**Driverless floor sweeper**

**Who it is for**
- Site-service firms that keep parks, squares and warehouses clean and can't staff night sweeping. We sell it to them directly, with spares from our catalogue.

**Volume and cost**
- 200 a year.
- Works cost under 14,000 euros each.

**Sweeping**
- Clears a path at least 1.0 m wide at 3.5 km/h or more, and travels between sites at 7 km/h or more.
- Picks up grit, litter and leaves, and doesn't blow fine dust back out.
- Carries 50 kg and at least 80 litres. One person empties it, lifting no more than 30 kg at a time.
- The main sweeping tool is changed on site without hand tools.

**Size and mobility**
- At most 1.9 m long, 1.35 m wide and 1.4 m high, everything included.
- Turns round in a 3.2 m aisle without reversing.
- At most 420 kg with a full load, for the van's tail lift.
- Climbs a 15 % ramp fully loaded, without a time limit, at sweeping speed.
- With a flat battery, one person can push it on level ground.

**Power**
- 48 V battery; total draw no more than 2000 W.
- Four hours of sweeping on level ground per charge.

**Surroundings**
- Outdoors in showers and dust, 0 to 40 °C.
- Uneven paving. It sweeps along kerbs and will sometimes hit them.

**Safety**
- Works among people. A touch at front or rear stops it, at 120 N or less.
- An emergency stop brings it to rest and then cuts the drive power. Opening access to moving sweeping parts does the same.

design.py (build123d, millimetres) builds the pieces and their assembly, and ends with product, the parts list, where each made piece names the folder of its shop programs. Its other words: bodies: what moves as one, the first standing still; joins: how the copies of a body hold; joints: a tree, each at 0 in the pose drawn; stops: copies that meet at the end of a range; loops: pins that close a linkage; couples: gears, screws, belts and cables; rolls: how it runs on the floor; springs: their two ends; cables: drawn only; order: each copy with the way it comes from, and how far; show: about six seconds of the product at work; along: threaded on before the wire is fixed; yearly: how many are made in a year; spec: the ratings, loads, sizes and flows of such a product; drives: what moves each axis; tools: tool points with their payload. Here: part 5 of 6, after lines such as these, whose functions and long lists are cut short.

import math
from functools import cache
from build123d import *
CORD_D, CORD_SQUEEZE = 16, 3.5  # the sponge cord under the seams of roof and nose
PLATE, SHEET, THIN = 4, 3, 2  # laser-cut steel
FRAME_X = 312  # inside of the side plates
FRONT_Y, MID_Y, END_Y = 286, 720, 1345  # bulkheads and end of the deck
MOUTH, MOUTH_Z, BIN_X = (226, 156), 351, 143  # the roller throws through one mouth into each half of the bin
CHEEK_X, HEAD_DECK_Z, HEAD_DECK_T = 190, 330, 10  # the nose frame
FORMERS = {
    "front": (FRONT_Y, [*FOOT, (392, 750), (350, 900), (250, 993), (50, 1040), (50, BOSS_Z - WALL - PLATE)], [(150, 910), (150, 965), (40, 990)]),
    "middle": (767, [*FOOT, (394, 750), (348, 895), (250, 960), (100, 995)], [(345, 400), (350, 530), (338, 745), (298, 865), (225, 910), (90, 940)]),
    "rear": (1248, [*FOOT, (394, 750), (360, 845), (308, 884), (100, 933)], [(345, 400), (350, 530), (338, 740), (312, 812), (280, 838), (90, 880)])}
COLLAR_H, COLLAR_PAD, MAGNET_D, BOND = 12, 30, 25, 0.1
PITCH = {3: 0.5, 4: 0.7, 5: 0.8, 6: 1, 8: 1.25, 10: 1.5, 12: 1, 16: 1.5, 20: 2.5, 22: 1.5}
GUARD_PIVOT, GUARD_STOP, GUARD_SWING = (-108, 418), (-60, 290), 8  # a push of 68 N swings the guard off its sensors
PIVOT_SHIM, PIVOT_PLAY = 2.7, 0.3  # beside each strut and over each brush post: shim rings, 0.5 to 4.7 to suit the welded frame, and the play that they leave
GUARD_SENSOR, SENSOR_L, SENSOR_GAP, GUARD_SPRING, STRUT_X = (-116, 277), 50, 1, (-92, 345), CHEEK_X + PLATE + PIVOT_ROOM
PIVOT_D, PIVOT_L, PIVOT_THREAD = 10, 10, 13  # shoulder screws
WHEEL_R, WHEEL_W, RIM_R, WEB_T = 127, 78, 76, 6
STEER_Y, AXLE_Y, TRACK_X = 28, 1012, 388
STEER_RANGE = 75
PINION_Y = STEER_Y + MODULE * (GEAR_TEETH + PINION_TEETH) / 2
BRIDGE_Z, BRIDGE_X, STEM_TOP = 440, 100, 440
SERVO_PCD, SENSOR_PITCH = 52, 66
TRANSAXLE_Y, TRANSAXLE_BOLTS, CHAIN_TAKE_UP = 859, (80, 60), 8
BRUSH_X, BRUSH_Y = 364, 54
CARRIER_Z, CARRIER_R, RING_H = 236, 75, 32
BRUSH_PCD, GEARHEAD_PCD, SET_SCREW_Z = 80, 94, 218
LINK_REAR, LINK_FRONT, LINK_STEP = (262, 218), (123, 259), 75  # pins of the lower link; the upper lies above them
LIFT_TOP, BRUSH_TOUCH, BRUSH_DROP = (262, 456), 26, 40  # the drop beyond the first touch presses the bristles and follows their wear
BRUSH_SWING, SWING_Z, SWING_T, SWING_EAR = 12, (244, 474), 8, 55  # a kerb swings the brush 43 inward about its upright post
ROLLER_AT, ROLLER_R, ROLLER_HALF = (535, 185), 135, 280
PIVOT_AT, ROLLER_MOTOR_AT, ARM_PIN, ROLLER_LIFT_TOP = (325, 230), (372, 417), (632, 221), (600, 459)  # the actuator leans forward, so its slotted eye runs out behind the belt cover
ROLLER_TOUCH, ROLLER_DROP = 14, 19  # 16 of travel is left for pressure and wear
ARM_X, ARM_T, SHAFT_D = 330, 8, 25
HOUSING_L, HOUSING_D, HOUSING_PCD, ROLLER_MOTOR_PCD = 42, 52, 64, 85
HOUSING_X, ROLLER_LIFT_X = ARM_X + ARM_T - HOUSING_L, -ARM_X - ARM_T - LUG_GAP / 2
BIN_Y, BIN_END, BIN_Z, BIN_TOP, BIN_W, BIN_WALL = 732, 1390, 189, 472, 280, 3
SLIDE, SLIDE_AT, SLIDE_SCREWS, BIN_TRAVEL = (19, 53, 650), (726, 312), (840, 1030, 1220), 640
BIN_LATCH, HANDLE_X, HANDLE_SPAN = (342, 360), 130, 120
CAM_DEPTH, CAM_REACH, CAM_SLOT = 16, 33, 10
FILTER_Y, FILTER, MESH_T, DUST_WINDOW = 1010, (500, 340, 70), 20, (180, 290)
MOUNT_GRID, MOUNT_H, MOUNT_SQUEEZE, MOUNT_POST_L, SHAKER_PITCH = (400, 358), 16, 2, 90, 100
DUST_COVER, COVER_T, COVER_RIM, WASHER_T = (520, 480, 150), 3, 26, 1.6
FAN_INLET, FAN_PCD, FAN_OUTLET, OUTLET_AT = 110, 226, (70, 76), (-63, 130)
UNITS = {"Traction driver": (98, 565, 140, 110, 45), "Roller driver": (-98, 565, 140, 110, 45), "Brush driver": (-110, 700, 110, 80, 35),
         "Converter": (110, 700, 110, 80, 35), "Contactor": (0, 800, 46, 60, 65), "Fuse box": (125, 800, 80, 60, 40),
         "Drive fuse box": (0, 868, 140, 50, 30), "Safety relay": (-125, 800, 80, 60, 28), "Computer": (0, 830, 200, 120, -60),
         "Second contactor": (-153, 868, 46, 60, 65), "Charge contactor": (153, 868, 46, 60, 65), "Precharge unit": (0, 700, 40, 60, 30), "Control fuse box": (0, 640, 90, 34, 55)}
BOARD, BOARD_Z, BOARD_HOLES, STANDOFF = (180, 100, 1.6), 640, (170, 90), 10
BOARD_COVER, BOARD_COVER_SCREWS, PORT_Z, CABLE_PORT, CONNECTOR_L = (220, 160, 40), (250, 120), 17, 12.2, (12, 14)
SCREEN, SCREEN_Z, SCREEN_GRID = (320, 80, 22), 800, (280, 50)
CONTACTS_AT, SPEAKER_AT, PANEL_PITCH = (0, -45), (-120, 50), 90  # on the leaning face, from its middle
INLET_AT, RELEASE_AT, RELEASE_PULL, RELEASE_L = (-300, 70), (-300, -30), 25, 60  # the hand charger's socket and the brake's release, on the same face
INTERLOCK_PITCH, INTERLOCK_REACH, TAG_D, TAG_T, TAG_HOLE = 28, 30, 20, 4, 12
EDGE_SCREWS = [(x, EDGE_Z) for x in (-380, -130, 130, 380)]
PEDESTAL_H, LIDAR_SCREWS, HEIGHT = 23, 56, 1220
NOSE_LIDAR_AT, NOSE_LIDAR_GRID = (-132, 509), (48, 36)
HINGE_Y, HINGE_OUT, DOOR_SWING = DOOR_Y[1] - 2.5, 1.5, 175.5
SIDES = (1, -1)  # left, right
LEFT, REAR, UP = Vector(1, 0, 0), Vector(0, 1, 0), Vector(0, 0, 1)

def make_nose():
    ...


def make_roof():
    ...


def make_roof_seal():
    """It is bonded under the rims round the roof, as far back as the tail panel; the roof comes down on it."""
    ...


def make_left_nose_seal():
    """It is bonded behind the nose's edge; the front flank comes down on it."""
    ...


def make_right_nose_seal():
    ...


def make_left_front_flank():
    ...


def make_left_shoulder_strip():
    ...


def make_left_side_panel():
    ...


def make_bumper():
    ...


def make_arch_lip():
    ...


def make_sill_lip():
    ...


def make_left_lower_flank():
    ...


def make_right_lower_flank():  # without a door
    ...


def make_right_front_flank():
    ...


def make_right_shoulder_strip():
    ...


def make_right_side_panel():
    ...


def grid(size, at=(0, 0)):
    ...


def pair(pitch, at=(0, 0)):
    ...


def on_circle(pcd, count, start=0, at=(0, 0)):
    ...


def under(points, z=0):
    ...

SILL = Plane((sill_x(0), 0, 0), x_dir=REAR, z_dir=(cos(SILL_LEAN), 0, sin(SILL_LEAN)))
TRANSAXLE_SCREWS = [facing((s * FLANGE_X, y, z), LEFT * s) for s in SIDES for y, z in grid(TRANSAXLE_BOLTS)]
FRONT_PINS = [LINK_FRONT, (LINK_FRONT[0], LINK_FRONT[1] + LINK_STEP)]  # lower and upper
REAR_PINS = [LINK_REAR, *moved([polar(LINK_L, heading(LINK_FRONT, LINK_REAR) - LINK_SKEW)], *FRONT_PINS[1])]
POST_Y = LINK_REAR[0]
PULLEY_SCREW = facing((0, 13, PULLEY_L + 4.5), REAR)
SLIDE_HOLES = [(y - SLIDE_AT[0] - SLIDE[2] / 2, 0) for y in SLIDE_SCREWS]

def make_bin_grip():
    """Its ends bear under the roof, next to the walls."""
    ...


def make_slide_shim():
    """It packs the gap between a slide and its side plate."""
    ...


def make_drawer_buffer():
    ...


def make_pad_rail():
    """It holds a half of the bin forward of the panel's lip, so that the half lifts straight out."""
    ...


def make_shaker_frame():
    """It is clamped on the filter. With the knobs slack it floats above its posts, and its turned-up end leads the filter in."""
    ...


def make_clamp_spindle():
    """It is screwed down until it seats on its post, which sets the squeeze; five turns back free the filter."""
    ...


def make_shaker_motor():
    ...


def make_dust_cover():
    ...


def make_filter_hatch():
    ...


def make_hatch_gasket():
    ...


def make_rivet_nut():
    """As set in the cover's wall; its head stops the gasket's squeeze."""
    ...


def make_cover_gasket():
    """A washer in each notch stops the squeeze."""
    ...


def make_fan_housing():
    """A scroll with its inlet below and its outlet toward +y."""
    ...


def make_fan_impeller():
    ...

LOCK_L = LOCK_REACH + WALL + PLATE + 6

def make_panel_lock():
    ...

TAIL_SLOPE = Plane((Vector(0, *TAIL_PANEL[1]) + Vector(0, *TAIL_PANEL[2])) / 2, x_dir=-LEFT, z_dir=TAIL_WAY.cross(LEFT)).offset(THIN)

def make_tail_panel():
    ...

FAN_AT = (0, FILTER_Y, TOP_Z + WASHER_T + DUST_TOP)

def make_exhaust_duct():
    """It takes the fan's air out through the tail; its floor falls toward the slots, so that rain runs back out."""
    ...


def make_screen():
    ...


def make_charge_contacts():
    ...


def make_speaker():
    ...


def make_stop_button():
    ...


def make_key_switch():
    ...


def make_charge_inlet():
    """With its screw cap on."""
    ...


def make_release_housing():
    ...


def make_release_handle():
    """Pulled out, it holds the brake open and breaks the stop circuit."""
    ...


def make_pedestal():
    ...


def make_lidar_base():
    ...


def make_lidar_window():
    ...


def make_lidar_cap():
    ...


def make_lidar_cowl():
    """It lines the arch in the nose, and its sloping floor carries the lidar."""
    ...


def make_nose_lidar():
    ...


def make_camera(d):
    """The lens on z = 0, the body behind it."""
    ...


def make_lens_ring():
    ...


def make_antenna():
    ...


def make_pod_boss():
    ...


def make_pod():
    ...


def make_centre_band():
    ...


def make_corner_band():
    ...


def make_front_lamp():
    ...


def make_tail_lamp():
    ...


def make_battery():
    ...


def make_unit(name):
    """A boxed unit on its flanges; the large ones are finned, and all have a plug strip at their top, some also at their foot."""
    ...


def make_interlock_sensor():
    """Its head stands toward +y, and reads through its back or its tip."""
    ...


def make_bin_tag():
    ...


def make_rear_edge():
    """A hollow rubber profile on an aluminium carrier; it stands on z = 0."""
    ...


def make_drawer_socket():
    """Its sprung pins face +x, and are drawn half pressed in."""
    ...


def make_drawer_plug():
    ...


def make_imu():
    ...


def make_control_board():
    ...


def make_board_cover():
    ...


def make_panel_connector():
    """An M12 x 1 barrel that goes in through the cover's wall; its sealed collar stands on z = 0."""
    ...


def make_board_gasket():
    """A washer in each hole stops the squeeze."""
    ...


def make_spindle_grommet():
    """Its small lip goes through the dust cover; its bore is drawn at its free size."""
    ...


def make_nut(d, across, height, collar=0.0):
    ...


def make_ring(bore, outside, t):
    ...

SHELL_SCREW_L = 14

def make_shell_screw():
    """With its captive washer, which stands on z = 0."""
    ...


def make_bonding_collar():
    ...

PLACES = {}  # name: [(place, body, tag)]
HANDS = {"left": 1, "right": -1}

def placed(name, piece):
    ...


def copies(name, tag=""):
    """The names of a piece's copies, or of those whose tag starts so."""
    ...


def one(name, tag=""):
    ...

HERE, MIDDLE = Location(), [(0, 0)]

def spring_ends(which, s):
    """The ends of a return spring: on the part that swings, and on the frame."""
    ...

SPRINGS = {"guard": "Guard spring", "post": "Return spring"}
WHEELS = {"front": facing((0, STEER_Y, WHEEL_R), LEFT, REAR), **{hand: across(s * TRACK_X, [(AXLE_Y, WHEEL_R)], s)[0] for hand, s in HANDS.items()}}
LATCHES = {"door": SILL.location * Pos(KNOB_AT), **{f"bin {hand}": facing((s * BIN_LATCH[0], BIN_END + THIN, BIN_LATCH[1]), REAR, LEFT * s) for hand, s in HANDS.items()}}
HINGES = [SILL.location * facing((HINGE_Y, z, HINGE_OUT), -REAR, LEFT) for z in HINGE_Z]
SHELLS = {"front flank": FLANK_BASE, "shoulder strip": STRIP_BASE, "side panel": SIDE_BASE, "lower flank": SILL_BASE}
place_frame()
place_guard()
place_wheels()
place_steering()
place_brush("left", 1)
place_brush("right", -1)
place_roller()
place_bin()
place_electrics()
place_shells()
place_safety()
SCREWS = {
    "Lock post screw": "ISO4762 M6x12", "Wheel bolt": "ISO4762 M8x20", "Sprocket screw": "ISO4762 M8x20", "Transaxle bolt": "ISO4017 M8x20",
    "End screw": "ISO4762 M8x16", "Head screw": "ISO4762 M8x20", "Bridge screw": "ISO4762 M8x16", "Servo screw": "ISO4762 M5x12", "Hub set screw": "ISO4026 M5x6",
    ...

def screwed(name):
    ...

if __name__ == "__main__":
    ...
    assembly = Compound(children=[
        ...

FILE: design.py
        *placed("Clamp spindle", make_clamp_spindle()),  # Clamp spindle
        *placed("Spindle grommet", make_spindle_grommet()),  # Spindle grommet
        *placed("Shaker frame", make_shaker_frame()),  # Shaker frame
        *placed("Shaker motor", make_shaker_motor()),  # Shaker motor
        *placed("Shaker stud", make_ring(0, 5, 16)),  # Shaker stud
        *placed("Shaker nut", make_nut(5, 8, 4.7, 1.5)),  # Shaker nut
        *placed("Dust cover", make_dust_cover()),  # Dust cover
        *placed("Rivet nut", make_rivet_nut()),  # Rivet nut
        *placed("Hatch gasket", make_hatch_gasket()),  # Hatch gasket
        *placed("Filter hatch", make_filter_hatch()),  # Filter hatch
        *placed("Exhaust duct", make_exhaust_duct()),  # Exhaust duct
        *placed("Cover gasket", make_cover_gasket()),  # Cover gasket
        *screwed("Dust cover screw"),  # Dust cover screw
        *placed("Fan housing", make_fan_housing()),  # Fan housing
        *placed("Fan impeller", make_fan_impeller()),  # Fan impeller
        *screwed("Fan screw"),  # Fan screw
        *placed("Battery", make_battery()),  # Battery
        *screwed("Battery screw"),  # Battery screw
        *placed("Traction driver", make_unit("Traction driver")),  # Traction driver
        *screwed("Unit screw"),  # Unit screw
        *placed("Roller driver", make_unit("Roller driver")),  # Roller driver
        *placed("Brush driver", make_unit("Brush driver")),  # Brush driver
        *placed("Converter", make_unit("Converter")),  # Converter
        *placed("Contactor", make_unit("Contactor")),  # Contactor
        *placed("Second contactor", make_unit("Second contactor")),  # Second contactor
        *placed("Charge contactor", make_unit("Charge contactor")),  # Charge contactor
        *placed("Precharge unit", make_unit("Precharge unit")),  # Precharge unit
        *placed("Control fuse box", make_unit("Control fuse box")),  # Control fuse box
        *placed("Fuse box", make_unit("Fuse box")),  # Fuse box
        *placed("Drive fuse box", make_unit("Drive fuse box")),  # Drive fuse box
        *placed("Safety relay", make_unit("Safety relay")),  # Safety relay
        *placed("Computer", make_unit("Computer")),  # Computer
        *placed("Standoff", make_ring(3, 4.2, STANDOFF)),  # Standoff
        *placed("Control board", make_control_board()),  # Control board
        *screwed("Board screw"),  # Board screw
        *placed("Board cover", make_board_cover()),  # Board cover
        *placed("Board gasket", make_board_gasket()),  # Board gasket
        *placed("Panel connector", make_panel_connector()),  # Panel connector
        *screwed("Board cover screw"),  # Board cover screw
        *placed("Inertial unit", make_imu()),  # Inertial unit
        *placed("Tail panel", make_tail_panel()),  # Tail panel
        *screwed("Tail screw"),  # Tail screw
        *placed("Screen", make_screen()),  # Screen
        *placed("Charge contacts", make_charge_contacts()),  # Charge contacts
        *placed("Speaker", make_speaker()),  # Speaker
        *screwed("Fitting screw"),  # Fitting screw
        *placed("Stop button", make_stop_button()),  # Stop button
        *placed("Key switch", make_key_switch()),  # Key switch
        *placed("Switch nut", make_nut(22, 28, 7)),  # Switch nut
        *placed("Camera", make_camera(14)),  # Camera
        *placed("Nose", make_nose()),  # Nose
        *placed("Roof", make_roof()),  # Roof
        *placed("Roof seal", make_roof_seal()),  # Roof seal
        *placed("Left nose seal", make_left_nose_seal()),  # Left nose seal
        *placed("Right nose seal", make_right_nose_seal()),  # Right nose seal
        *placed("Arch lip", make_arch_lip()),  # Arch lip
        *placed("Sill lip", make_sill_lip()),  # Sill lip
        *placed("Bumper", make_bumper()),  # Bumper
        *placed("Centre band", make_centre_band()),  # Centre band
        *placed("Left front flank", make_left_front_flank()),  # Left front flank
        *placed("Left shoulder strip", make_left_shoulder_strip()),  # Left shoulder strip
        *placed("Left side panel", make_left_side_panel()),  # Left side panel
        *placed("Left lower flank", make_left_lower_flank()),  # Left lower flank
        *placed("Bonding collar", make_bonding_collar()),  # Bonding collar
        *placed("Shell screw", make_shell_screw()),  # Shell screw
        *placed("Panel magnet", make_ring(0, MAGNET_D, COLLAR_H)),  # Panel magnet
        *placed("Pod boss", make_pod_boss()),  # Pod boss
        *placed("Ultrasonic pod", make_pod()),  # Ultrasonic pod
        *placed("Corner band", make_corner_band()),  # Corner band
        *placed("Front lamp", make_front_lamp()),  # Front lamp
        *placed("Tail lamp", make_tail_lamp()),  # Tail lamp
        *placed("Side camera", make_camera(8)),  # Side camera
        *placed("Panel lock", make_panel_lock()),  # Panel lock
        *placed("Right front flank", make_right_front_flank()),  # Right front flank
        *placed("Right shoulder strip", make_right_shoulder_strip()),  # Right shoulder strip
        *placed("Right side panel", make_right_side_panel()),  # Right side panel
        *placed("Right lower flank", make_right_lower_flank()),  # Right lower flank
        *placed("Lens ring", make_lens_ring()),  # Lens ring
        *placed("Lidar cowl", make_lidar_cowl()),  # Lidar cowl
        *placed("Nose lidar", make_nose_lidar()),  # Nose lidar
        *screwed("Nose lidar screw"),  # Nose lidar screw
        *placed("Pedestal", make_pedestal()),  # Pedestal
        *screwed("Pedestal screw"),  # Pedestal screw
        *placed("Lidar base", make_lidar_base()),  # Lidar base
        *placed("Lidar window", make_lidar_window()),  # Lidar window
        *screwed("Lidar screw"),  # Lidar screw
        *placed("Lidar cap", make_lidar_cap()),  # Lidar cap
        *placed("Antenna", make_antenna()),  # Antenna
        *placed("Pivot shim", make_ring(PIVOT_D, 16, PIVOT_SHIM)),  # Pivot shim
        *placed("Slide shim", make_slide_shim()),  # Slide shim
        *screwed("Channel screw"),  # Channel screw
        *placed("Drawer buffer", make_drawer_buffer()),  # Drawer buffer
        *placed("Pad rail", make_pad_rail()),  # Pad rail
        *placed("Bin grip", make_bin_grip()),  # Bin grip
        *placed("Grip washer", make_ring(6.4, 18, WASHER_T)),  # Grip washer
        *screwed("Grip screw"),  # Grip screw
        *placed("Bin tag", make_bin_tag()),  # Bin tag
        *placed("Door tag", make_ring(0, TAG_D, TAG_T)),  # Door tag
        *placed("Interlock sensor", make_interlock_sensor()),  # Interlock sensor
        *screwed("Door sensor screw"),  # Door sensor screw
        *placed("Rear edge", make_rear_edge()),  # Rear edge
        *screwed("Edge screw"),  # Edge screw
        *placed("Drawer socket", make_drawer_socket()),  # Drawer socket
        *screwed("Socket screw"),  # Socket screw
        *placed("Drawer plug", make_drawer_plug()),  # Drawer plug
        *placed("Brake chopper", make_unit("Brake chopper")),  # Brake chopper
        *placed("Charge inlet", make_charge_inlet()),  # Charge inlet
        *placed("Release housing", make_release_housing()),  # Release housing
        *placed("Release handle", make_release_handle()),  # Release handle
    ])

# ---------------------------------------------------------------- pieces
STEEL, WHITE = "mild steel S235", "#e4e6ec paint"
MADE = [
    (STEEL, "black paint", ["Side plate", "Front bulkhead", "Mid bulkhead", "Tunnel hood", "Mouth guide", "Mouth splitter", "Return plate", "Cross beam", "Deck", "Outrigger", "Left cheek",
                            "Right cheek", "Steering deck", "Nose bow", "Front former", "Middle former", "Rear former", "Tie tube", "Mast shelf", "Lock post", "Axle tube", "Lift boss",
                            "Swing lug", "Anchor lug", "Post head", "Post web", "Guard strut", "Spring seat", "Fork leg", "Fork crown", "Axle plate", "Motor bridge", "Carrier plate",
                            "Guard ring", "Carrier lug", "Link bar", "Cross shaft", "Drive arm", "Idler arm", "Baffle", "Shaker frame", "Skirt strip", "Flap strip"]),
    ("spring steel", "zinc steel", ["Return spring", "Guard spring"]),
    ("structural steel S355", "black paint", ["Stub axle", "Stem", "Guard rail", "Guard bar"]),
    (STEEL, "zinc steel", ["Hub collar", "Hub spacer", "Steering head", "Clamp lever", "Transaxle shim", "Slide shim", "Spindle spacer", "Latch cam"]),
    ("steel C45", "blackened steel", ["Front axle", "Steering gear", "Steering pinion"]),
    ("steel C45", "zinc steel", ["Drive spindle", "Idler spindle"]),
    ("stainless steel 303", "stainless steel", ["Link sleeve", "Eye sleeve", "Clamp spindle"]),
    ("aluminium 6061-T6", "aluminium", ["Hub", "Brush hub", "Bearing housing", "Shaft collar"]),
    ("aluminium 5052-H32", "aluminium", ["Drawer floor", "Drawer side", "Filter hatch", "Bin grip"]),
    ("aluminium 6063-T6", "aluminium", ["Pad rail"]),
    ("aluminium 6061-T6", "black paint", ["Pedestal"]),
    ("aluminium 5052-H32", "black paint", ["Tail panel"]),
    ("aluminium 1050-H14", "black paint", ["Lidar cap"]),
    ("aluminium 5052-H32", WHITE, ["Bin panel"]),
    ("ABS", "#0c0d0f paint", ["Nose", "Roof", "Centre band", "Corner band"]),
    ("ABS", "#0c0d0f plastic", ["Dust cover", "Board cover", "Belt cover"]),
    ("ABS", WHITE, ["Bumper", "Arch lip", "Sill lip", "Door", "Pod boss", *[f"{hand} {shell}".capitalize() for hand in HANDS for shell in SHELLS]]),
    ("PA12", "black paint", ["Lidar cowl"]),
    ("PA12", "grey plastic", ["Exhaust duct"]),
    ("HDPE", "dark grey plastic", ["Bin"]),
    ("rubber NR", "#6a0c22 plastic", ["Skirt"]),
    ("rubber NR", "black rubber", ["Flap", "Rear flap"]),
    ("foam", "dark grey plastic", ["Mouth seal", "Bin pad", "Cover gasket", "Hatch gasket", "Board gasket", "Filter gasket"]),
    ("FR4", "green plastic", ["Control board"])]
STANDARD = {**SCREWS, "Axle nut": "ISO7040 M20", "Stem nut": "ISO7040 M20", "Pin nut": "ISO7040 M10", "Latch nut": "ISO4035 M16x1.5", "Stem washer": "ISO7089 M20",
            "Eye washer": "ISO7089 M10", "Angle magnet": "MAGNET 6x3", "Drawer buffer": "FOOT 10x3", "Standoff": "STANDOFF M3x10", "Cover washer": "ISO7089 M6", "Transaxle washer": "ISO7089 M8",
            "Guard nut": "ISO7040 M8", "Shaker nut": "ISO7040 M5", "Jam nut": "ISO4035 M10", "Thin nut": "ISO4035 M12x1", "Lever dowel": "ISO2338 8x20",
            "Clinch nut M5": "CLINCH M5", "Clinch nut M6": "CLINCH M6"}
CLINCH_NUTS = ["Clinch nut M5", "Clinch nut M6"]
BLACKENED = ["Axle nut", "Wheel bolt", "Pedestal screw", "Skirt screw", "Flap screw", "Tail screw", "Fitting screw"]


def xyz(vector):
    return [round(v, 4) + 0.0 for v in vector]


def threads(d, depth, places, male=False):
    return [{"male": male, "d": d, "pitch": PITCH[d], "from": xyz(at.position), "to": xyz((at * Pos(0, 0, -depth)).position)} for at in places]


def unit(name, finish, grams, *thread_list, material="steel"):
    return {"bought": name, "finish": finish, "material": material, "grams": grams, **({"threads": sum(thread_list, [])} if thread_list else {})}


TRANSAXLE = "transaxle with brushless motor 48 V 800 W at 3000 rpm, 6000 rpm by field weakening, 12:1 gearbox with differential, safety encoder and 24 V spring brake with release arm"
SERVO = "servo gearmotor 48 V 200 W with CAN driver, 25:1 planetary gearbox"
BRUSH_MOTOR, ROLLER_MOTOR = "brushless motor 48 V 90 W with 33:1 gearhead", "brushless motor 48 V 800 W, 3000 rpm"
ACTUATOR = "linear actuator 24 V 30 W, 750 N, stroke 100, self-locking, with Hall sensors, end switches and a slotted rod eye"
FAN, LIDAR, LATCH = "centrifugal fan with brushless motor 48 V 120 W, 4200 rpm, and driver with isolated PWM input (off when open) and tacho output", "16-line lidar 24 V 10 W", "quarter-turn compression latch M16 with star knob, draws 4, grip adjustable"
HINGE, TAPER, TELESCOPE = "bond-on hinge 38 mm", "taper roller bearing 30206", "telescopic slide 650 x 53 x 19, full extension with out-stop, 120 kg a pair"
RELEASE = "locking pull control 22 mm with T-handle, Bowden cable and two break contacts, stroke 25"
BLACK, BRIGHT = "black plastic", "zinc steel"
BOUGHT = {
    "Wheel": unit("solid rubber wheel 254 x 78 on a steel rim", "#1b1b1c plastic", 6200, material="steel and rubber"),
    "Transaxle": unit(TRANSAXLE, "dark grey paint", 22200, threads(8, 12, TRANSAXLE_SCREWS)),
    "Transaxle shaft": unit(TRANSAXLE, "steel", 290, threads(8, 18, [Pos(0, 0, 24.5)])),
    "Wheel sprocket": unit("plate sprocket 08B-1, 45 teeth, bored 66 with four holes", BRIGHT, 1170), "Drive sprocket": unit("sprocket 08B-1, 15 teeth, bore 20 with keyway", BRIGHT, 290),
    "Chain": unit("roller chain 08B-1, 56 links", "steel", 490),
    "End washer": unit("washer DIN 9021 M8", BRIGHT, 6), "Grip washer": unit("washer DIN 9021 M6", BRIGHT, 3),
    "Shoulder screw": unit("shoulder screw 10 x 10, M8, with locking patch", "blackened steel", 21, threads(8, PIVOT_THREAD, [HERE], True)),
    "Pivot shim": unit("shim rings DIN 988 10 x 16, a pack of 0.5 to 4.7", "steel", 2.5),
    "Pivot bush": unit("flanged plain bush 10x12x5", "#c8b98a plastic", 0.5, material="acetal (POM)"),
    "Guard sensor": unit("inductive safety sensor M12, 24 V, flush, range 2, IP67", "chrome", 28, threads(12, SENSOR_L - 8, [HERE], True), material="brass"),
    "Arm knob": unit("star knob with stud M8x18", BLACK, 26, threads(8, 18, [HERE], True), material="PA6 and steel"),
    "Star knob": unit("star knob with stud M6x12", BLACK, 18, threads(6, 12, [HERE], True), material="PA6 and steel"),
    "Slide channel": unit(TELESCOPE, BRIGHT, 1500, threads(5, 7, under(SLIDE_HOLES))), "Slide runner": unit(TELESCOPE, BRIGHT, 700, threads(5, 9, [Pos(x, y, SLIDE[0]) for x, y in SLIDE_HOLES])),
    "Shell screw": unit(f"socket screw M6x{SHELL_SCREW_L} with captive washer 18 and locking patch", "blackened steel", 8, threads(6, SHELL_SCREW_L - WASHER_T, [HERE], True)),
    "Stem key": unit("key DIN 6885 8x7x32", "steel", 13), "Spindle key": unit("key DIN 6885 6x6x20", "steel", 5),
    "Head bearing cone": unit(TAPER, "steel", 150), "Head bearing cup": unit(TAPER, "steel", 85),
    "Hub bearing inner ring": unit("sealed ball bearing 6205-2RS C3", "steel", 45), "Hub bearing outer ring": unit("sealed ball bearing 6205-2RS C3", "steel", 85),
    "Spindle bearing inner ring": unit("sealed ball bearing 6004-2RS", "steel", 24), "Spindle bearing outer ring": unit("sealed ball bearing 6004-2RS", "steel", 45),
    "Cross pin": unit("spring pin ISO 8752 8x60", "blackened steel", 14, material="spring steel"),
    "Cover post": unit("spacer tube 12 x 6.4 x 49", "aluminium", 10, material="aluminium"),
    "Head seal": unit("shaft seal 40x62x7", "black rubber", 15, material="rubber NBR"), "Top seal": unit("shaft seal 42x62x7", "black rubber", 14, material="rubber NBR"),
    "Steering servo": unit(SERVO, "dark grey paint", 2600, threads(5, 10, under(on_circle(SERVO_PCD, 4, 45)))), "Servo shaft": unit(SERVO, "steel", 70),
    "Angle sensor": unit("absolute magnetic angle sensor 24 V, CAN", BLACK, 60, material="PA6"),
    "Side brush": unit("side brush 460, PP bristles on a disc", "#1d1d1f plastic", 1000, material="PP"),
    "Brush motor": unit(BRUSH_MOTOR, "black paint", 3400, threads(6, 12, under(on_circle(GEARHEAD_PCD, 4, 45)))), "Brush motor shaft": unit(BRUSH_MOTOR, "steel", 88),
    "Link bush": unit("flanged plain bush 14x16x5", "#c8b98a plastic", 1, material="acetal (POM)"),
    "Shaft bush": unit("flanged plain bush 25x28x5.5", "#c8b98a plastic", 2, material="acetal (POM)"),
    "Actuator case": unit(ACTUATOR, "aluminium", 950, material="aluminium"), "Actuator rod": unit(ACTUATOR, "stainless steel", 200),
    "Roller": unit("roller brush 270 x 560, PP bristles in V rows", "#2a2a2c plastic", 4300, material="PP"),
    "Roller motor": unit(ROLLER_MOTOR, "black paint", 6000, threads(6, 12, under(on_circle(ROLLER_MOTOR_PCD, 4, 45)))), "Roller motor shaft": unit(ROLLER_MOTOR, "steel", 87),
    "Roller pulley": unit("pulley HTD 5M-25, 90 teeth, bore 20 with keyway", "aluminium", 620, material="aluminium"),
    "Motor pulley": unit("pulley HTD 5M-25, 18 teeth, bore 14 with keyway", "steel", 110, threads(5, 6, [PULLEY_SCREW])),
    "Belt": unit("toothed belt HTD 850-5M-25", "black rubber", 80, material="rubber CR"),
    "Handle": unit("bow handle 120, M8", BLACK, 60, threads(8, 14, under(pair(HANDLE_SPAN))), material="PA6-GF30"),
    "Hinge fixed leaf": unit(HINGE, WHITE, 20), "Hinge door leaf": unit(HINGE, WHITE, 18),
    "Latch housing": unit(LATCH, "chrome", 18, threads(16, CAM_DEPTH - 1, [HERE], True), material="zinc"),
    "Latch knob": unit(LATCH, BLACK, 25, threads(5, 12, under(MIDDLE, 0.2 - CAM_DEPTH - PLATE)), material="zinc"),
    "Panel lock": unit("captive key lock M6", "dark grey paint", 30, threads(6, 12, [Pos(0, 0, 12 - LOCK_L)], True)),
    "Panel magnet": unit("neodymium pot magnet 25 x 12, 120 N", BRIGHT, 42), "Bonding collar": unit("bonding fastener, pad 30, collar M6", "stainless steel", 14, threads(6, COLLAR_H - 2, under(MIDDLE))),
    "Grommet": unit("grommet 28 for 3 mm sheet", "black rubber", 3, material="rubber EPDM"), "Side grommet": unit("grommet 28 for 4 mm sheet", "black rubber", 3, material="rubber EPDM"),
    "Filter": unit("pleated panel filter 500 x 340 x 70 in a rigid frame", "#e8e2cf plastic", 1900, material="PP"),
    "Mesh guard": unit("wire mesh pre-filter 500 x 340 x 20 in a frame", "aluminium", 650, material="aluminium"),

    **{name: unit(f"closed-cell EPDM sponge cord {CORD_D}, cut to {length}", "black rubber", length * 0.07, material="foam")
       for name, length in (("Roof seal", 3000), ("Left nose seal", 430), ("Right nose seal", 430))},
    "Deck seal": unit("self-adhesive wiper lip seal, 8 high", "black rubber", 35, material="rubber EPDM"),
    "Shaker motor": unit("vibration motor 24 V 30 W", "aluminium", 700, material="aluminium"),
    "Shaker stud": unit("self-clinching stud M5x16", BRIGHT, 2.5, threads(5, 16 - SHEET, [Pos(0, 0, 16)], True)),
    "Mount post": unit("hexagon spacer M6 x 90, male at both ends", "aluminium", 37, threads(6, 8, [HERE], True), threads(6, 12, [Pos(0, 0, MOUNT_POST_L + 12)], True), material="aluminium"),
    "Rubber mount": unit("hollow rubber spring 20 x 10.5 x 16, 60 Shore, 43 N/mm", "black rubber", 4, material="rubber NR"),
    "Spindle grommet": unit("sealing grommet 23 for 3 mm sheet and an 18 mm shaft", "black rubber", 2, material="rubber EPDM"),
    "Rivet nut": {**unit("blind rivet nut M6", "aluminium", 1.5, threads(6, 11 + WASHER_T, [Pos(0, 0, WASHER_T)]), material="aluminium"), "set": True},
    "Fan housing": unit(FAN, BLACK, 1300, threads(5, 10, under(on_circle(FAN_PCD, 3, 30))), material="PA6-GF30"), "Fan impeller": unit(FAN, BLACK, 350, material="PA6-GF30"),
    "Battery": unit("lithium iron phosphate battery 48 V 80 Ah with protection board, thermistors and an on-off input; a charger's voltage wakes it", "#20304a paint", 38000),
    "Traction driver": unit("brushless motor driver 48 V 25 A, 60 A peak, CAN, safe stop, safe direction and speed limit, safe torque off, brake output with its own supply, IP65", "aluminium", 900, material="aluminium"),
    "Roller driver": unit("brushless motor driver 48 V 25 A, 60 A peak, CAN, IP65", "aluminium", 900, material="aluminium"),
    "Brush driver": unit("two-channel brushless motor driver 48 V 2 x 5 A, CAN, IP65", "aluminium", 400, material="aluminium"),
    "Converter": unit("isolated converter 48 V to 24 V 15 A, IP67", "aluminium", 500, material="aluminium"),
    **{name: unit("sealed contactor 48 V 100 A with mirror contact, coil 24 V", BLACK, 430, material="PA6-GF30") for name in ("Contactor", "Second contactor", "Charge contactor")},
    "Precharge unit": unit("potted precharge controller 48 V with 10 ohm 50 W resistor, fuse and voltage sensing; its 24 V contactor output closes under 3 V of difference", "aluminium", 150, material="aluminium"),
    "Brake chopper": unit("brake chopper for 48 V drives, clamps at 56 V, 60 A, with 0.9 ohm resistor for 3 kJ and thermal switch, IP65", "aluminium", 550, material="aluminium"),
    "Control fuse box": unit("sealed fuse box 32 V: 5 A computer, 7.5 A board, 3 A safety relay", BLACK, 150, material="PA6-GF30"),
    "Fuse box": unit("sealed fuse box 58 V: 50 A main, 30 A dock, 20 A inlet, 10 A converter", BLACK, 250, material="PA6-GF30"),
    "Drive fuse box": unit("sealed fuse box 58 V: 30 A, 30 A, 15 A, 10 A, 5 A", BLACK, 280, material="PA6-GF30"),
    "Safety relay": unit("configurable safety relay 24 V, eight two-channel inputs, contactor monitoring, four 8 A outputs with off-delay, four signal outputs, Ethernet, IP65", "yellow plastic", 300, material="PA6"),
    "Interlock sensor": unit("coded RFID safety sensor 24 V, range 12, for wiring in series, IP67", "yellow plastic", 35, material="PA6"),
    "Bin tag": unit("coded RFID tag 20 in a push-in rubber plug", "black rubber", 3, material="rubber EPDM"), "Door tag": unit("coded RFID tag 20 x 4", BLACK, 2, material="PA6"),
    "Rear edge": unit("safety contact edge 800 x 36 x 55 on its carrier, trips in 5 mm and gives 35 more, IP67", "black rubber", 900, threads(5, 10, under([(x, 0) for x, _ in EDGE_SCREWS])), material="aluminium and rubber"),
    "Drawer socket": unit("sprung contact block 24 V, 8 poles, IP65", BLACK, 30, material="brass and PA6"), "Drawer plug": unit("contact pad 24 V, 8 poles, IP65", BLACK, 10, material="brass and PA6"),
    "Release housing": unit(RELEASE, BLACK, 180, threads(22, 16, [HERE], True)), "Release handle": unit(RELEASE, "yellow plastic", 50),
    "Charge inlet": unit("charging socket 22 mm, 60 V 20 A, touch-proof, with screw cap, IP67", BLACK, 45, threads(22, 16, [HERE], True), material="PA6"),
    "Computer": unit("fanless computer 24 V 40 W with Ethernet, CAN, satellite receiver and 4G modem, IP65", "dark grey paint", 1800, material="aluminium"),
    "Panel connector": unit("sealed panel connector M12 with O-ring and pigtail", "chrome", 16, threads(12, CONNECTOR_L[0], [HERE], True), material="brass"),
    "Inertial unit": unit("inertial unit 24 V, CAN", "#c8641e paint", 70, material="aluminium"),
    "Screen": unit("LED screen 24 V 10 W", BLACK, 450, threads(5, 10, under(grid(SCREEN_GRID))), material="PC"),
    "Charge contacts": unit("sprung charging contact pair 60 V 30 A with two pilot contacts that make last", "copper", 380, threads(5, 10, under(pair(PANEL_PITCH))), material="PA6"),
    "Speaker": unit("speaker 10 W", BLACK, 190, threads(5, 10, under(pair(PANEL_PITCH))), material="ABS"),
    "Stop button": unit("emergency stop button 22 mm, two break contacts", "red plastic", 55, threads(22, 16, [HERE], True), material="PA6"),
    "Key switch": unit("key switch 22 mm, on-off", BLACK, 50, threads(22, 16, [HERE], True), material="PA6"),
    "Switch nut": unit("panel nut M22x1.5", BLACK, 5, threads(22, 7, under(MIDDLE)), material="PA6"),
    "Camera": unit("USB camera, lens 14", BLACK, 45, material="aluminium"), "Side camera": unit("USB camera, lens 8", "light grey plastic", 25, material="aluminium"),
    "Lens ring": unit("lens ring 14", "chrome", 0.2, material="aluminium"),
    "Ultrasonic pod": unit("twin ultrasonic sensor 24 V, bus", "#202022 plastic", 25, material="ABS"),
    "Front lamp": unit("LED lamp strip 24 V 3 W, white and amber", "white plastic", 15, material="PC"), "Tail lamp": unit("LED tail lamp 24 V 1 W", "#c8081e plastic", 20, material="PC"),
    "Lidar base": unit(LIDAR, "aluminium", 450, threads(5, 10, under(pair(LIDAR_SCREWS))), material="aluminium"), "Lidar window": unit(LIDAR, BLACK, 500, material="PC"),
    "Nose lidar": unit("dome lidar 24 V 7 W", BLACK, 265, threads(4, 8, under(grid(NOSE_LIDAR_GRID))), material="aluminium"),
    "Antenna": unit("satellite antenna", "white plastic", 180, material="ABS")}


# ---------------------------------------------------------------- joins
def join(kind, these, those):
    """Each of these to its fellow among those; a shorter list is used again."""
    return [[these[k % len(these)], those[k % len(those)], kind] for k in range(max(len(these), len(those)))]


def shell_of(tag):
    return [f"{tag.capitalize()}-1"]


SHELL_TAGS = ["nose", "roof", "bumper", *[f"{hand} {shell}" for hand in HANDS for shell in SHELLS]]


def joins():
    welded = [("Side plate", name) for name in ("Front bulkhead", "Mid bulkhead", "Tunnel hood", "Deck", "Axle tube", "Cross beam", "Return plate", "Mouth guide")]  # MIG fillets
    welded += [("Cross beam", "Front bulkhead"), ("Mouth guide", "Mid bulkhead"), ("Mouth splitter", "Mid bulkhead"), ("Stub axle", "Axle tube"), ("Tie tube", "Middle former"),
               ("Mast shelf", "Front former"), ("Guard strut", "Guard rail"), ("Guard strut", "Guard bar"), ("Guard bar", "Guard rail"), ("Fork leg", "Fork crown"), ("Stem", "Fork crown"),
               ("Guard ring", "Carrier plate"), ("Cross shaft", "Drive arm"), ("Drawer side", "Drawer floor"), ("Pad rail", "Drawer floor")]
    welded += [(f"{which.capitalize()} former", "Deck") for which in FORMERS]
    welded += [(f"{hand.capitalize()} cheek", name) for hand in HANDS for name in ("Front bulkhead", "Front former", "Steering deck", "Nose bow")]
    out = [j for a, b in welded for j in join("weld", copies(a), copies(b))] + join("weld", ["Lift boss-1"], copies("Side plate", "right"))
    out += join("weld", copies("Spring seat", "strut"), copies("Guard strut")) + join("weld", copies("Spring seat", "guard"), ["Left cheek-1", "Right cheek-1"])
    out += join("weld", copies("Spring seat", "post"), ["Front bulkhead-1"]) + join("weld", copies("Swing lug"), ["Front bulkhead-1", "Front former-1"])
    out += join("press", copies("Pivot bush", "strut"), copies("Guard strut")) + join("press", copies("Pivot bush", "lug"), copies("Swing lug"))
    for hand in HANDS:
        out += join("weld", copies("Outrigger", hand), copies("Side plate", hand)) + join("weld", copies("Tie tube", hand), ["Front former-1", "Rear former-1"])
        out += join("weld", copies("Carrier lug", hand), copies("Carrier plate", hand))
        out += join("weld", copies("Anchor lug", hand), copies("Post head", hand)) + join("weld", copies("Anchor lug", hand), copies("Post web", hand))
        out += join("press", copies("Link bush", f"{hand} post"), [lug for lug in copies("Anchor lug", hand) for _ in SIDES])
        out += join("press", copies("Link bush", f"{hand} carrier"), [lug for lug in copies("Carrier lug", hand) for _ in SIDES])
        out += join("press", copies("Spindle bearing outer ring", hand), copies("Bearing housing", hand))
        out += join("glue", copies("Side camera", hand), shell_of(f"{hand} side panel")) + join("glue", copies("Tail lamp", hand), shell_of(f"{hand} lower flank"))
        for tag, plate in (("side panel middle", "Middle former-1"), ("side panel rear", "Rear former-1"), ("lower flank bulkhead", "Front bulkhead-1")):
            out += join("magnet", copies("Panel magnet", f"{hand} {tag}"), [plate])
    for which in WHEELS:
        out += join("press", copies("Hub bearing outer ring", which), copies("Hub", which))
    for a, b in (("Head bearing cup", "Steering head"), ("Head seal", "Steering head"), ("Top seal", "Steering head"), ("Shaft bush", "Side plate"), ("Standoff", "Front former"),
                 ("Lever dowel", "Clamp lever"), ("Shaker stud", "Shaker frame")):
        out += join("press", copies(a), copies(b))
    out += join("press", ["Head bearing cone-1"], ["Stem-1"]) + join("press", copies("Cross pin"), ["Idler spindle-1", "Drive spindle-1"])
    out += join("clamp", ["Clamp lever-1"], ["Cross shaft-1"]) + join("rests", copies("Bin"), ["Drawer floor-1"]) + join("crimp", copies("Rivet nut"), ["Dust cover-1"])
    out += join("snap", copies("Grommet"), copies("Deck")) + join("snap", copies("Side grommet"), copies("Side plate", "left"))
    out += [[nut, plate, "press"] for name in CLINCH_NUTS for nut, (_, _, plate) in zip(copies(name), PLACES[name])]
    out += join("snap", copies("Spindle grommet"), ["Dust cover-1"]) + join("snap", copies("Bin tag"), copies("Bin")) + join("glue", copies("Star knob", "clamp"), copies("Clamp spindle"))
    for tag in [*SHELL_TAGS, "bin panel"]:  # methacrylate adhesive
        out += [j for name in ("Bonding collar", "Panel magnet", "Pod boss") if copies(name, tag) for j in join("glue", copies(name, tag), shell_of(tag))]
    for a, b in (("Ultrasonic pod", "Pod boss"), ("Centre band", "Bumper"), ("Corner band", "Bumper"), ("Front lamp", "Corner band"), ("Lidar cowl", "Nose"), ("Antenna", "Roof"),
                 ("Lidar cap", "Lidar window"), ("Angle magnet", "Stem"), ("Mouth seal", "Mid bulkhead"), ("Deck seal", "Deck"), ("Cover gasket", "Deck"), ("Mesh guard", "Deck"),
                 ("Hatch gasket", "Dust cover"), ("Exhaust duct", "Dust cover"), ("Board gasket", "Front former"), ("Bin pad", "Pad rail"), ("Hinge door leaf", "Door"),
                 ("Filter gasket", "Mesh guard"), ("Rubber mount", "Shaker frame"), ("Door tag", "Door"), ("Drawer plug", "Bin panel"), ("Drawer buffer", "Mid bulkhead"),
                 ("Hinge fixed leaf", "Left lower flank"), ("Arch lip", "Bumper"), ("Left nose seal", "Nose"), ("Right nose seal", "Nose"),
                 *[("Roof seal", rim) for rim in ("Nose", "Left front flank", "Right front flank", "Left shoulder strip", "Right shoulder strip")]):
        out += join("glue", copies(a), copies(b))
    out += join("glue", copies("Sill lip"), ["Door-1", "Right lower flank-1"])
    return out + join("glue", copies("Camera"), ["Tail panel-1", "Nose-1", "Nose-1"]) + join("glue", copies("Lens ring"), copies("Camera", "nose")[:1])


# ---------------------------------------------------------------- axes
def hinge(name, on_body, moves, at, axis=LEFT, **words):
    return {"name": name, "type": "hinge", "on": on_body, "moves": moves, "at": xyz(at), "axis": xyz(axis), **words}


def lift_joints(name, on_body, x, top, eye):
    return [hinge(f"{name} swing", on_body, f"{name} case", (x, *top)),
            {"name": f"{name} stroke", "type": "slide", "on": f"{name} case", "moves": f"{name} rod", "at": [x, *eye], "axis": xyz((Vector(0, *eye) - Vector(0, *top)).normalized())}]


def joints():
    out = [hinge("steering", "frame", "fork", (0, STEER_Y, HEAD_DECK_Z), UP, range=[-STEER_RANGE, STEER_RANGE]), hinge("pinion", "frame", "pinion", (0, PINION_Y, BRIDGE_Z), UP),
           hinge("front wheel", "fork", "front wheel", WHEELS["front"].position), hinge("guard", "frame", "guard", (0, *GUARD_PIVOT), range=[0, GUARD_SWING])]
    for hand, s in HANDS.items():
        x, post = s * BRUSH_X, f"{hand} post"
        out += [hinge(f"{hand} wheel", "frame", f"{hand} wheel", WHEELS[hand].position), hinge(f"{hand} output", "frame", f"{hand} output", (s * FRAME_X, TRANSAXLE_Y, WHEEL_R)),
                hinge(f"{hand} brush swing", "frame", post, (x, POST_Y, SWING_Z[0]), UP * -s, range=[0, BRUSH_SWING]),
                hinge(f"{hand} brush lift", post, f"{hand} lower link", (x, *LINK_REAR), range=[0, BRUSH_DROP]),
                hinge(f"{hand} carrier", f"{hand} lower link", f"{hand} carrier", (x, *LINK_FRONT)),
                hinge(f"{hand} upper link", post, f"{hand} upper link", (x, *REAR_PINS[1])),
                hinge(f"{hand} brush", f"{hand} carrier", f"{hand} brush", (x, BRUSH_Y, CARRIER_Z), UP * -s), *lift_joints(f"{hand} lift", post, x, LIFT_TOP, LINK_FRONT)]
    return out + [
        hinge("roller lift", "frame", "roller arms", (0, *PIVOT_AT), -LEFT, range=[0, ROLLER_DROP]), hinge("roller", "roller arms", "roller", (0, *ROLLER_AT), -LEFT),
        hinge("roller rotor", "roller arms", "roller rotor", (-ARM_X, *ROLLER_MOTOR_AT), -LEFT), *lift_joints("roller lift", "frame", ROLLER_LIFT_X, ROLLER_LIFT_TOP, ARM_PIN),
        hinge("fan", "frame", "impeller", Vector(FAN_AT) + UP * 80, UP),
        hinge("door", "frame", "door", HINGES[0].position, SILL.y_dir, range=[0, DOOR_SWING], after={"door latch": 90}, holds_by="hand"),
        {"name": "bin", "type": "slide", "on": "frame", "moves": "bin", "at": [0, FILTER_Y, SLIDE_AT[1]], "axis": [0, 1, 0], "range": [0, BIN_TRAVEL], "after": {"bin left latch": 90, "bin right latch": 90}},
        {"name": "brake release", "type": "slide", "on": "frame", "moves": "brake release", "at": xyz(TAIL_SLOPE.from_local_coords(RELEASE_AT)), "axis": xyz(TAIL_SLOPE.z_dir),
         "range": [0, RELEASE_PULL], "holds_by": ["Release handle-1", "Release housing-1"]},
        *[hinge(f"{which} latch", which.split()[0], f"{which} latch", at.position, Plane(at).z_dir * -1, range=[0, 90], holds_by=[one("Latch knob", which), one("Latch housing", which)])
          for which, at in LATCHES.items()]]


def loops():
    pins = [(["roller arms", "roller lift rod"], (ROLLER_LIFT_X, *ARM_PIN))]
    for hand, s in HANDS.items():
        pins += [([f"{hand} carrier", f"{hand} upper link"], (s * BRUSH_X, *FRONT_PINS[1])), ([f"{hand} lower link", f"{hand} lift rod"], (s * BRUSH_X, *LINK_FRONT))]
    return [{"between": bodies, "at": list(at), "axis": [1, 0, 0]} for bodies, at in pins]


def stops():
    out = [("door", 0, "Door-1", "Front bulkhead-1"), ("door", DOOR_SWING, "Door-1", "Left lower flank-1"), ("bin", 0, "Drawer floor-1", "Drawer buffer-1"),
           ("brake release", 0, "Release handle-1", "Release housing-1")]
    out += [("guard", at, "Guard strut-1", copies("Shoulder screw", "guard left")[1]) for at in (0, GUARD_SWING)]
    out += [(f"{hand} brush swing", at, one("Post head", hand), "Front bulkhead-1") for hand in HANDS for at in (0, BRUSH_SWING)]
    return [{"joint": joint, "at": at, "between": between} for joint, at, *between in out]


def springs():
    rows = [(which, hand, body, *spring_ends(which, s)) for hand, s in HANDS.items() for which, body in (("guard", "guard"), ("post", f"{hand} post"))]
    return [{"copy": one(SPRINGS[which], f"{which} {hand}"), "from": [body, xyz(front)], "to": ["frame", xyz(rear)]} for which, hand, body, front, rear in rows]


def drive(joint, fixed, moving, rated, peak, speed, **words):
    return {"joint": joint, "by": [fixed, moving], "rated": rated, "peak": peak, "speed": speed, **words}


def drives():
    """800 W at 3000 rpm is 2.55 N m: through 12:1 and 3:1 it gives each rear wheel 42 N m, for a ramp of 15 %, and through 5:1 the roller 12 N m. The actuators push 750 N."""
    # One motor and one brake serve both rear wheels through the differential; each wheel's drive lists its half
    # It pulls fully up to 4 km/h, the limit when driverless, and reaches 8 km/h by field weakening.
    out = [drive("steering", "Steering servo-1", "Servo shaft-1", 54, 150, 180), drive("roller", "Roller motor-1", "Roller motor shaft-1", 12, 30, 3600),
           drive("roller lift", one("Actuator case", "roller"), one("Actuator rod", "roller"), 200, 250, 3, brake=True), drive("fan", "Fan housing-1", "Fan impeller-1", 0.23, 0.45, 25200)]
    for hand in HANDS:
        out += [drive(f"{hand} wheel", "Transaxle-1", one("Transaxle shaft", hand), 42, 84, 1000, brake=True),
                drive(f"{hand} brush", one("Brush motor", hand), one("Brush motor shaft", hand), 8, 16, 540),
                drive(f"{hand} brush lift", one("Actuator case", hand), one("Actuator rod", hand), 72, 90, 7, brake=True)]
    return out


# ---------------------------------------------------------------- order of assembly
def bring(names, way, travel=80):
    return [{"put": names, "from": xyz(way), "travel": travel}]


def fit(name, tag="", travel=40, way=1, along=(), axis=UP):
    """Copies that come along their own axis; those of one direction share a step. along: the other parts of their unit."""
    steps = {}
    for copy, (at, _, _) in zip(copies(name), PLACES[name]):
        if copy in copies(name, tag):
            steps.setdefault(tuple(xyz(((at * Pos(axis)).position - at.position) * way)), []).append(copy)
    return [step for direction, names in steps.items() for step in bring([*names, *along], direction, travel)]


def start(*names):
    return [{"put": list(names)}]


def group(name, *steps):
    return [{"group": name, "steps": sum(steps, [])}]


def moves(names, *path):
    return [{"put": names, "path": [xyz(move) for move in path]}]


def bearing(name, k, way):
    return bring([f"{name} inner ring-{k}", f"{name} outer ring-{k}"], way, 30)


def nutted(plate):
    """A plate takes its clinch nuts at the press, before it is fitted."""
    return group(plate, start(plate), *[fit(name, plate, 20) for name in CLINCH_NUTS])


def frame_steps():
    out = start("Side plate-1") + fit("Clinch nut M6", "Side plate-1", 20)
    out += [step for plate in ("Side plate-2", "Mid bulkhead-1", "Front bulkhead-1", "Deck-1", "Front former-1", "Rear former-1", "Mast shelf-1") for step in nutted(plate)]
    out += [step for plate in ("@Mid bulkhead-1", "Mouth guide-1", "Mouth splitter-1", "Mouth guide-2") for step in bring([plate], -LEFT, 700)]
    out += bring(["Axle tube-1", "Cross beam-1", "Return plate-1", "Tunnel hood-1"], -LEFT, 700) + bring(["@Side plate-2"], -LEFT)
    out += fit("Stub axle", travel=100) + fit("Lift boss") + bring(["@Front bulkhead-1"], -REAR, 100)
    for hand, s in HANDS.items():
        out += bring(copies("Outrigger", hand), LEFT * s, 160)
    out += [step for plate in ("@Deck-1", "@Front former-1", "Middle former-1", "@Rear former-1") for step in bring([plate], UP)]
    out += bring(["Left cheek-1", "Right cheek-1"], -REAR, 450) + bring(["Steering deck-1"], -REAR, 450) + moves(["Nose bow-1"], REAR * 40, LEFT * 900) + bring(["@Mast shelf-1"], UP)
    for hand, s in HANDS.items():
        out += bring(copies("Tie tube", hand), LEFT * s, 120) + bring(copies("Spring seat", f"guard {hand}"), LEFT * s)
    out += bring(copies("Swing lug") + copies("Spring seat", "post"), -REAR) + fit("Pivot bush", "lug", 15)
    return out + fit("Shaft bush") + fit("Standoff", way=-1) + fit("Grommet") + fit("Side grommet") + bring(copies("Mouth seal") + copies("Drawer buffer"), REAR, 40) + bring(copies("Deck seal"), -UP, 40)


def guard_steps():
    out = group("guard", start("Guard bar-1"), bring(copies("Guard strut"), -REAR), bring(["Guard rail-1"], -REAR),
                *[bring(copies("Spring seat", f"strut {hand}"), LEFT * s) for hand, s in HANDS.items()], fit("Pivot bush", "strut", 15))
    out += bring(copies("Guard spring"), -REAR, 60) + bring(["@guard"], -REAR, 300) + bring(copies("Pivot shim", "guard"), -REAR, 40) + fit("Shoulder screw", "guard") + fit("Guard nut")
    return out + fit("Guard sensor", way=-1) + fit("Thin nut", "guard", 60)


def hub_steps(which):
    k, way = 2 * list(WHEELS).index(which), Plane(WHEELS[which]).z_dir
    return start(one("Hub", which)) + bearing("Hub bearing", k + 1, -way) + fit("Hub spacer", which, 120) + bearing("Hub bearing", k + 2, way)


def running_steps():
    out = group("steering head", start("Steering head-1"), bring(["Head bearing cone-1", "Head bearing cup-1"], -UP, 40), bring(["Head seal-1"], -UP, 20),
                bring(["Head bearing cone-2", "Head bearing cup-2"], UP, 40))
    out += bring(["@steering head"], -UP, 120) + fit("Head screw")
    out += group("fork", start("Fork crown-1"), bring(copies("Fork leg"), -UP), bring(["Stem-1"], UP)) + bring(["@fork"], -UP, 200)
    out += moves(["Stem key-1"], LEFT * 5, UP * 80) + bring(["Top seal-1"], UP) + fit("Steering gear", travel=70) + fit("Stem washer") + fit("Stem nut") + fit("Angle magnet")
    out += group("steering drive", start("Motor bridge-1"), bring(["Steering servo-1", "Servo shaft-1"], UP), fit("Servo screw"), bring(["Steering pinion-1"], -UP, 100),
                 fit("Hub set screw", "pinion", 20))
    out += moves(["@steering drive"], UP * 40, REAR * 76, UP * 700) + fit("Bridge screw") + fit("Angle sensor") + fit("Inertial unit") + fit("Sensor screw")
    out += group("front wheel", hub_steps("front"), fit("Wheel", "front", 110), fit("Wheel bolt", "front"), fit("Hub collar", "front")) + bring(["@front wheel"], -UP, 200)
    out += fit("Axle plate") + bring(["Front axle-1"], -LEFT, 180) + fit("Axle nut", "front")
    out += bring(["Transaxle-1", *copies("Transaxle shaft")], -UP, 140) + bring(copies("Transaxle shim"), -UP, 140) + fit("Transaxle washer") + fit("Transaxle bolt") + fit("Drive sprocket")
    for hand, s in HANDS.items():
        out += fit("End washer", f"{hand} output") + fit("End screw", f"{hand} output")
        out += group(f"{hand} hub", hub_steps(hand), fit("Wheel sprocket", hand, way=-1), fit("Sprocket screw", hand)) + bring([f"@{hand} hub"], LEFT * s, 170)
        out += fit("Hub collar", hand) + fit("Axle nut", hand) + [{"put": copies("Chain", hand), "in_place": "threaded"}]  # and closed by its connecting link
        out += fit("Wheel", hand, 140) + fit("Wheel bolt", hand)
    return out


def arm_steps(hand, arm, spindle_name):
    k, way = 2 * list(HANDS).index(hand), LEFT * HANDS[hand]
    out = start(one("Bearing housing", hand)) + bearing("Spindle bearing", k + 1, -way) + fit("Spindle spacer", hand, 50) + bearing("Spindle bearing", k + 2, way)
    return out + bring([f"{spindle_name}-1"], -way, 100) + fit("Cross pin", hand, 70) + bring([arm], way, 720) + fit("Housing screw", hand)


def roller_steps():
    """The left side comes apart again by its four knobs, through the door: arm, baffle, roller."""
    out = fit("Flap") + fit("Rear flap") + fit("Flap strip") + fit("Flap screw")
    for hand, s in HANDS.items():
        out += group(f"{hand} baffle", start(one("Baffle", hand)), fit("Clinch nut M6", one("Baffle", hand), 20), bring(copies("Skirt", hand), LEFT * s),
                     bring(copies("Skirt strip", hand), LEFT * s), fit("Skirt screw", hand))
    out += bring(["@right baffle"], -LEFT, 200) + fit("Baffle screw") + group("cross shaft", start("Drive arm-1"), bring(["Cross shaft-1"], LEFT))
    # "wound": the endless belt is laid over the pulleys with the motor slid inward
    out += group("drive arm", arm_steps("right", "@cross shaft", "Drive spindle"), fit("Spindle key"), fit("Roller pulley", travel=50), fit("End washer", "right spindle"),
                 fit("End screw", "right spindle"), bring(["Roller motor-1", "Roller motor shaft-1"], LEFT), fit("Roller motor screw"), fit("Motor pulley", travel=60),
                 fit("Hub set screw", "roller", 20), [{"put": ["Belt-1"], "in_place": "wound"}], fit("Cover post"), fit("Belt cover", travel=60), fit("Cover washer", "belt"),
                 fit("Belt cover screw", travel=70), bring(["Shaft collar-1"], LEFT, 700))
    out += [{"put": ["@drive arm"], "turn": {"at": [0, *PIVOT_AT], "axis": [-1, 0, 0], "angle": ROLLER_DROP}, "from": [-1, 0, 0], "travel": 820}]
    out += group("clamp lever", start("Clamp lever-1"), fit("Lever dowel")) + bring(["@clamp lever"], LEFT) + fit("Clamp screw", travel=40)
    out += bring(["Roller-1"], LEFT, 760) + bring(["@left baffle"], LEFT, 200) + fit("Star knob", "left")
    out += group("idler arm", arm_steps("left", "Idler arm-1", "Idler spindle"), fit("End washer", "left spindle"), fit("End screw", "left spindle"))
    out += bring(["@idler arm"], LEFT, 220) + fit("Arm knob")
    out += group("roller lift", start(one("Actuator case", "roller"), one("Actuator rod", "roller")), fit("Eye sleeve", "arm pin", 50), fit("Eye sleeve", "roller top", 50))
    return out + bring(["@roller lift"], -LEFT, 130) + fit("Eye washer") + bring(["Jam nut-1"], -UP, 400) + fit("Arm pin bolt", travel=70) + fit("Lift bolt", travel=70)


def brush_steps(hand):
    out = group(f"{hand} post", start(one("Post head", hand)), bring(copies("Anchor lug", hand), -UP), bring(copies("Post web", hand), -REAR), fit("Link bush", f"{hand} post", 15))
    out += bring(copies("Return spring", f"post {hand}"), -REAR, 60) + bring([f"@{hand} post"], -REAR, 120) + bring(copies("Pivot shim", hand), -REAR, 40)
    out += fit("Shoulder screw", f"{hand} post", 25)
    out += group(f"{hand} lift", start(one("Actuator case", hand), one("Actuator rod", hand)), fit("Eye sleeve", f"{hand} top", 50))
    out += bring([f"@{hand} lift"], -REAR, 200) + fit("Eye bolt", hand, 75) + fit("Pin nut", f"{hand} top")
    out += group(f"{hand} carrier", start(one("Carrier plate", hand)), bring(copies("Guard ring", hand), -UP), bring(copies("Carrier lug", hand), UP),
                 fit("Link bush", f"{hand} carrier", 15), bring([one("Brush motor", hand), one("Brush motor shaft", hand)], UP, 130), fit("Brush motor screw", hand),
                 fit("Brush hub", hand, 50, -1), fit("Brush set screw", hand, 70))
    out += bring([f"@{hand} carrier"], -REAR, 250)
    for link in (f"{hand} lower link", f"{hand} upper link"):
        out += fit("Link sleeve", link, 70, HANDS[hand]) + fit("Link bar", link) + fit("Link bolt", link, 90) + fit("Pin nut", link)
    return out


def inside_steps():
    out = fit("Control board") + fit("Board screw") + fit("Board gasket") + fit("Cover washer", "board")
    out += group("board cover", start("Board cover-1"), fit("Panel connector", "board"), fit("Thin nut", "board", 20)) + bring(["@board cover"], -REAR, 50) + fit("Board cover screw")
    out += [step for name in UNITS for step in fit(name, travel=70)] + fit("Unit screw", "front") + moves(copies("Unit screw", "rear"), REAR * 110, UP * 700)
    out += group("shaker", start("Shaker frame-1"), fit("Shaker stud", way=-1), fit("Shaker motor"), fit("Shaker nut"), fit("Rubber mount"))
    out += moves(["Mesh guard-1"], UP * 40, REAR * 560) + moves(["Cover gasket-1"], UP * 40, REAR * 660) + moves(["Filter gasket-1"], UP * 20, REAR * 560) + fit("Mount post")
    out += bring(["Filter-1"], -LEFT, 720)  # in service it slides the same way, through the hatch
    out += moves(["@shaker"], UP * 20, REAR * 620) + fit("Cover washer", "stop")
    out += group("fan", start("Dust cover-1"), fit("Panel connector", "dust"), fit("Thin nut", "dust", 20), fit("Rivet nut"), fit("Spindle grommet"), fit("Hatch gasket"),
                 bring(["Fan housing-1", "Fan impeller-1"], UP), fit("Fan screw"))
    out += moves(["@fan"], UP * 146, REAR * 640) + fit("Cover washer", "dust") + fit("Dust cover screw") + bring(["Exhaust duct-1"], REAR, 20)
    out += fit("Clamp spindle", travel=75) + fit("Star knob", "clamp") + fit("Filter hatch") + fit("Star knob", "hatch")
    return out + fit("Brake chopper") + fit("Interlock sensor") + fit("Unit screw", "deck", 20) + fit("Door sensor screw", travel=20)


def latch_steps(body):
    return fit("Latch housing", body, along=copies("Latch knob", body)) + fit("Latch nut", body)


def cam_steps(body):
    at = Plane(LATCHES[body])
    return moves(copies("Latch cam", body), at.z_dir * -4.5, at.x_dir * 40, at.z_dir * -40, UP * -400) + moves(copies("Cam screw", body), at.z_dir * -45, UP * -400)


def half_steps(hand):
    """The grip goes in lengthwise through the vent, and is turned across it."""
    grip = {"put": copies("Bin grip", hand), "turn": {"at": [HANDS[hand] * BIN_X, FILTER_Y, BIN_TOP], "axis": [0, 0, 1], "angle": 90}, "from": [0, 0, 1], "travel": 40}
    return group(f"{hand} half", start(one("Bin", hand)), [grip], fit("Grip washer", hand), fit("Grip screw", hand), fit("Bin tag", hand))


def bin_steps():
    out = half_steps("left") + half_steps("right")
    out += group("bin", start("Drawer floor-1"), *[bring(copies("Drawer side", hand), LEFT * s) for hand, s in HANDS.items()], bring(copies("Pad rail"), -REAR), fit("Bin pad"),
                 bring(["Bin panel-1"], REAR), fit("Handle"), fit("Handle screw"), fit("Rear edge"), fit("Edge screw"), fit("Pod boss", "bin"), fit("Ultrasonic pod", "bin"), fit("Drawer plug"),
                 latch_steps("bin left"), latch_steps("bin right"), *[bring([one("Slide channel", hand), one("Slide runner", hand)], LEFT * s, 20) for hand, s in HANDS.items()],
                 fit("Slide screw"), *[bring(copies("Slide shim", hand), LEFT * s, 20) for hand, s in HANDS.items()], *[bring([f"@{hand} half"], UP, 360) for hand in HANDS])
    out += fit("Drawer socket") + fit("Socket screw") + bring(["@bin"], REAR, 720)
    return out + fit("Channel screw") + cam_steps("bin left") + cam_steps("bin right")


def screw_way(copy, shell):
    """A hood panel's screws come through the open top, and the roof's through the open side."""
    at = Plane(PLACES["Shell screw"][int(copy.split("-")[1]) - 1][0])
    (x, y, _), back = at.origin, at.z_dir * 20
    s = math.copysign(1, x)
    if shell == "roof":
        via, out = Vector(s * 300, 620 if y < FILTER_Y else 1100, 700), LEFT * s * 300
    else:
        via, out = Vector(s * 140, 130, 760) if shell == "nose" else Vector(s * 225, 200 if y < FRONT_Y else y, 800), UP * 500
    return moves([copy], back, via - at.origin - back, out)


def shell_steps(tag, way, travel, *fittings):
    out = group(tag, start(*shell_of(tag)), fit("Bonding collar", tag, 20, -1), fit("Panel magnet", tag, 20, -1), fit("Pod boss", tag), fit("Ultrasonic pod", tag), *fittings) + bring([f"@{tag}"], way, travel)
    if tag == "bumper" or "lower" in tag:
        return out + fit("Shell screw", tag, 20)
    return out + [step for copy in copies("Shell screw", tag) for step in screw_way(copy, tag)]
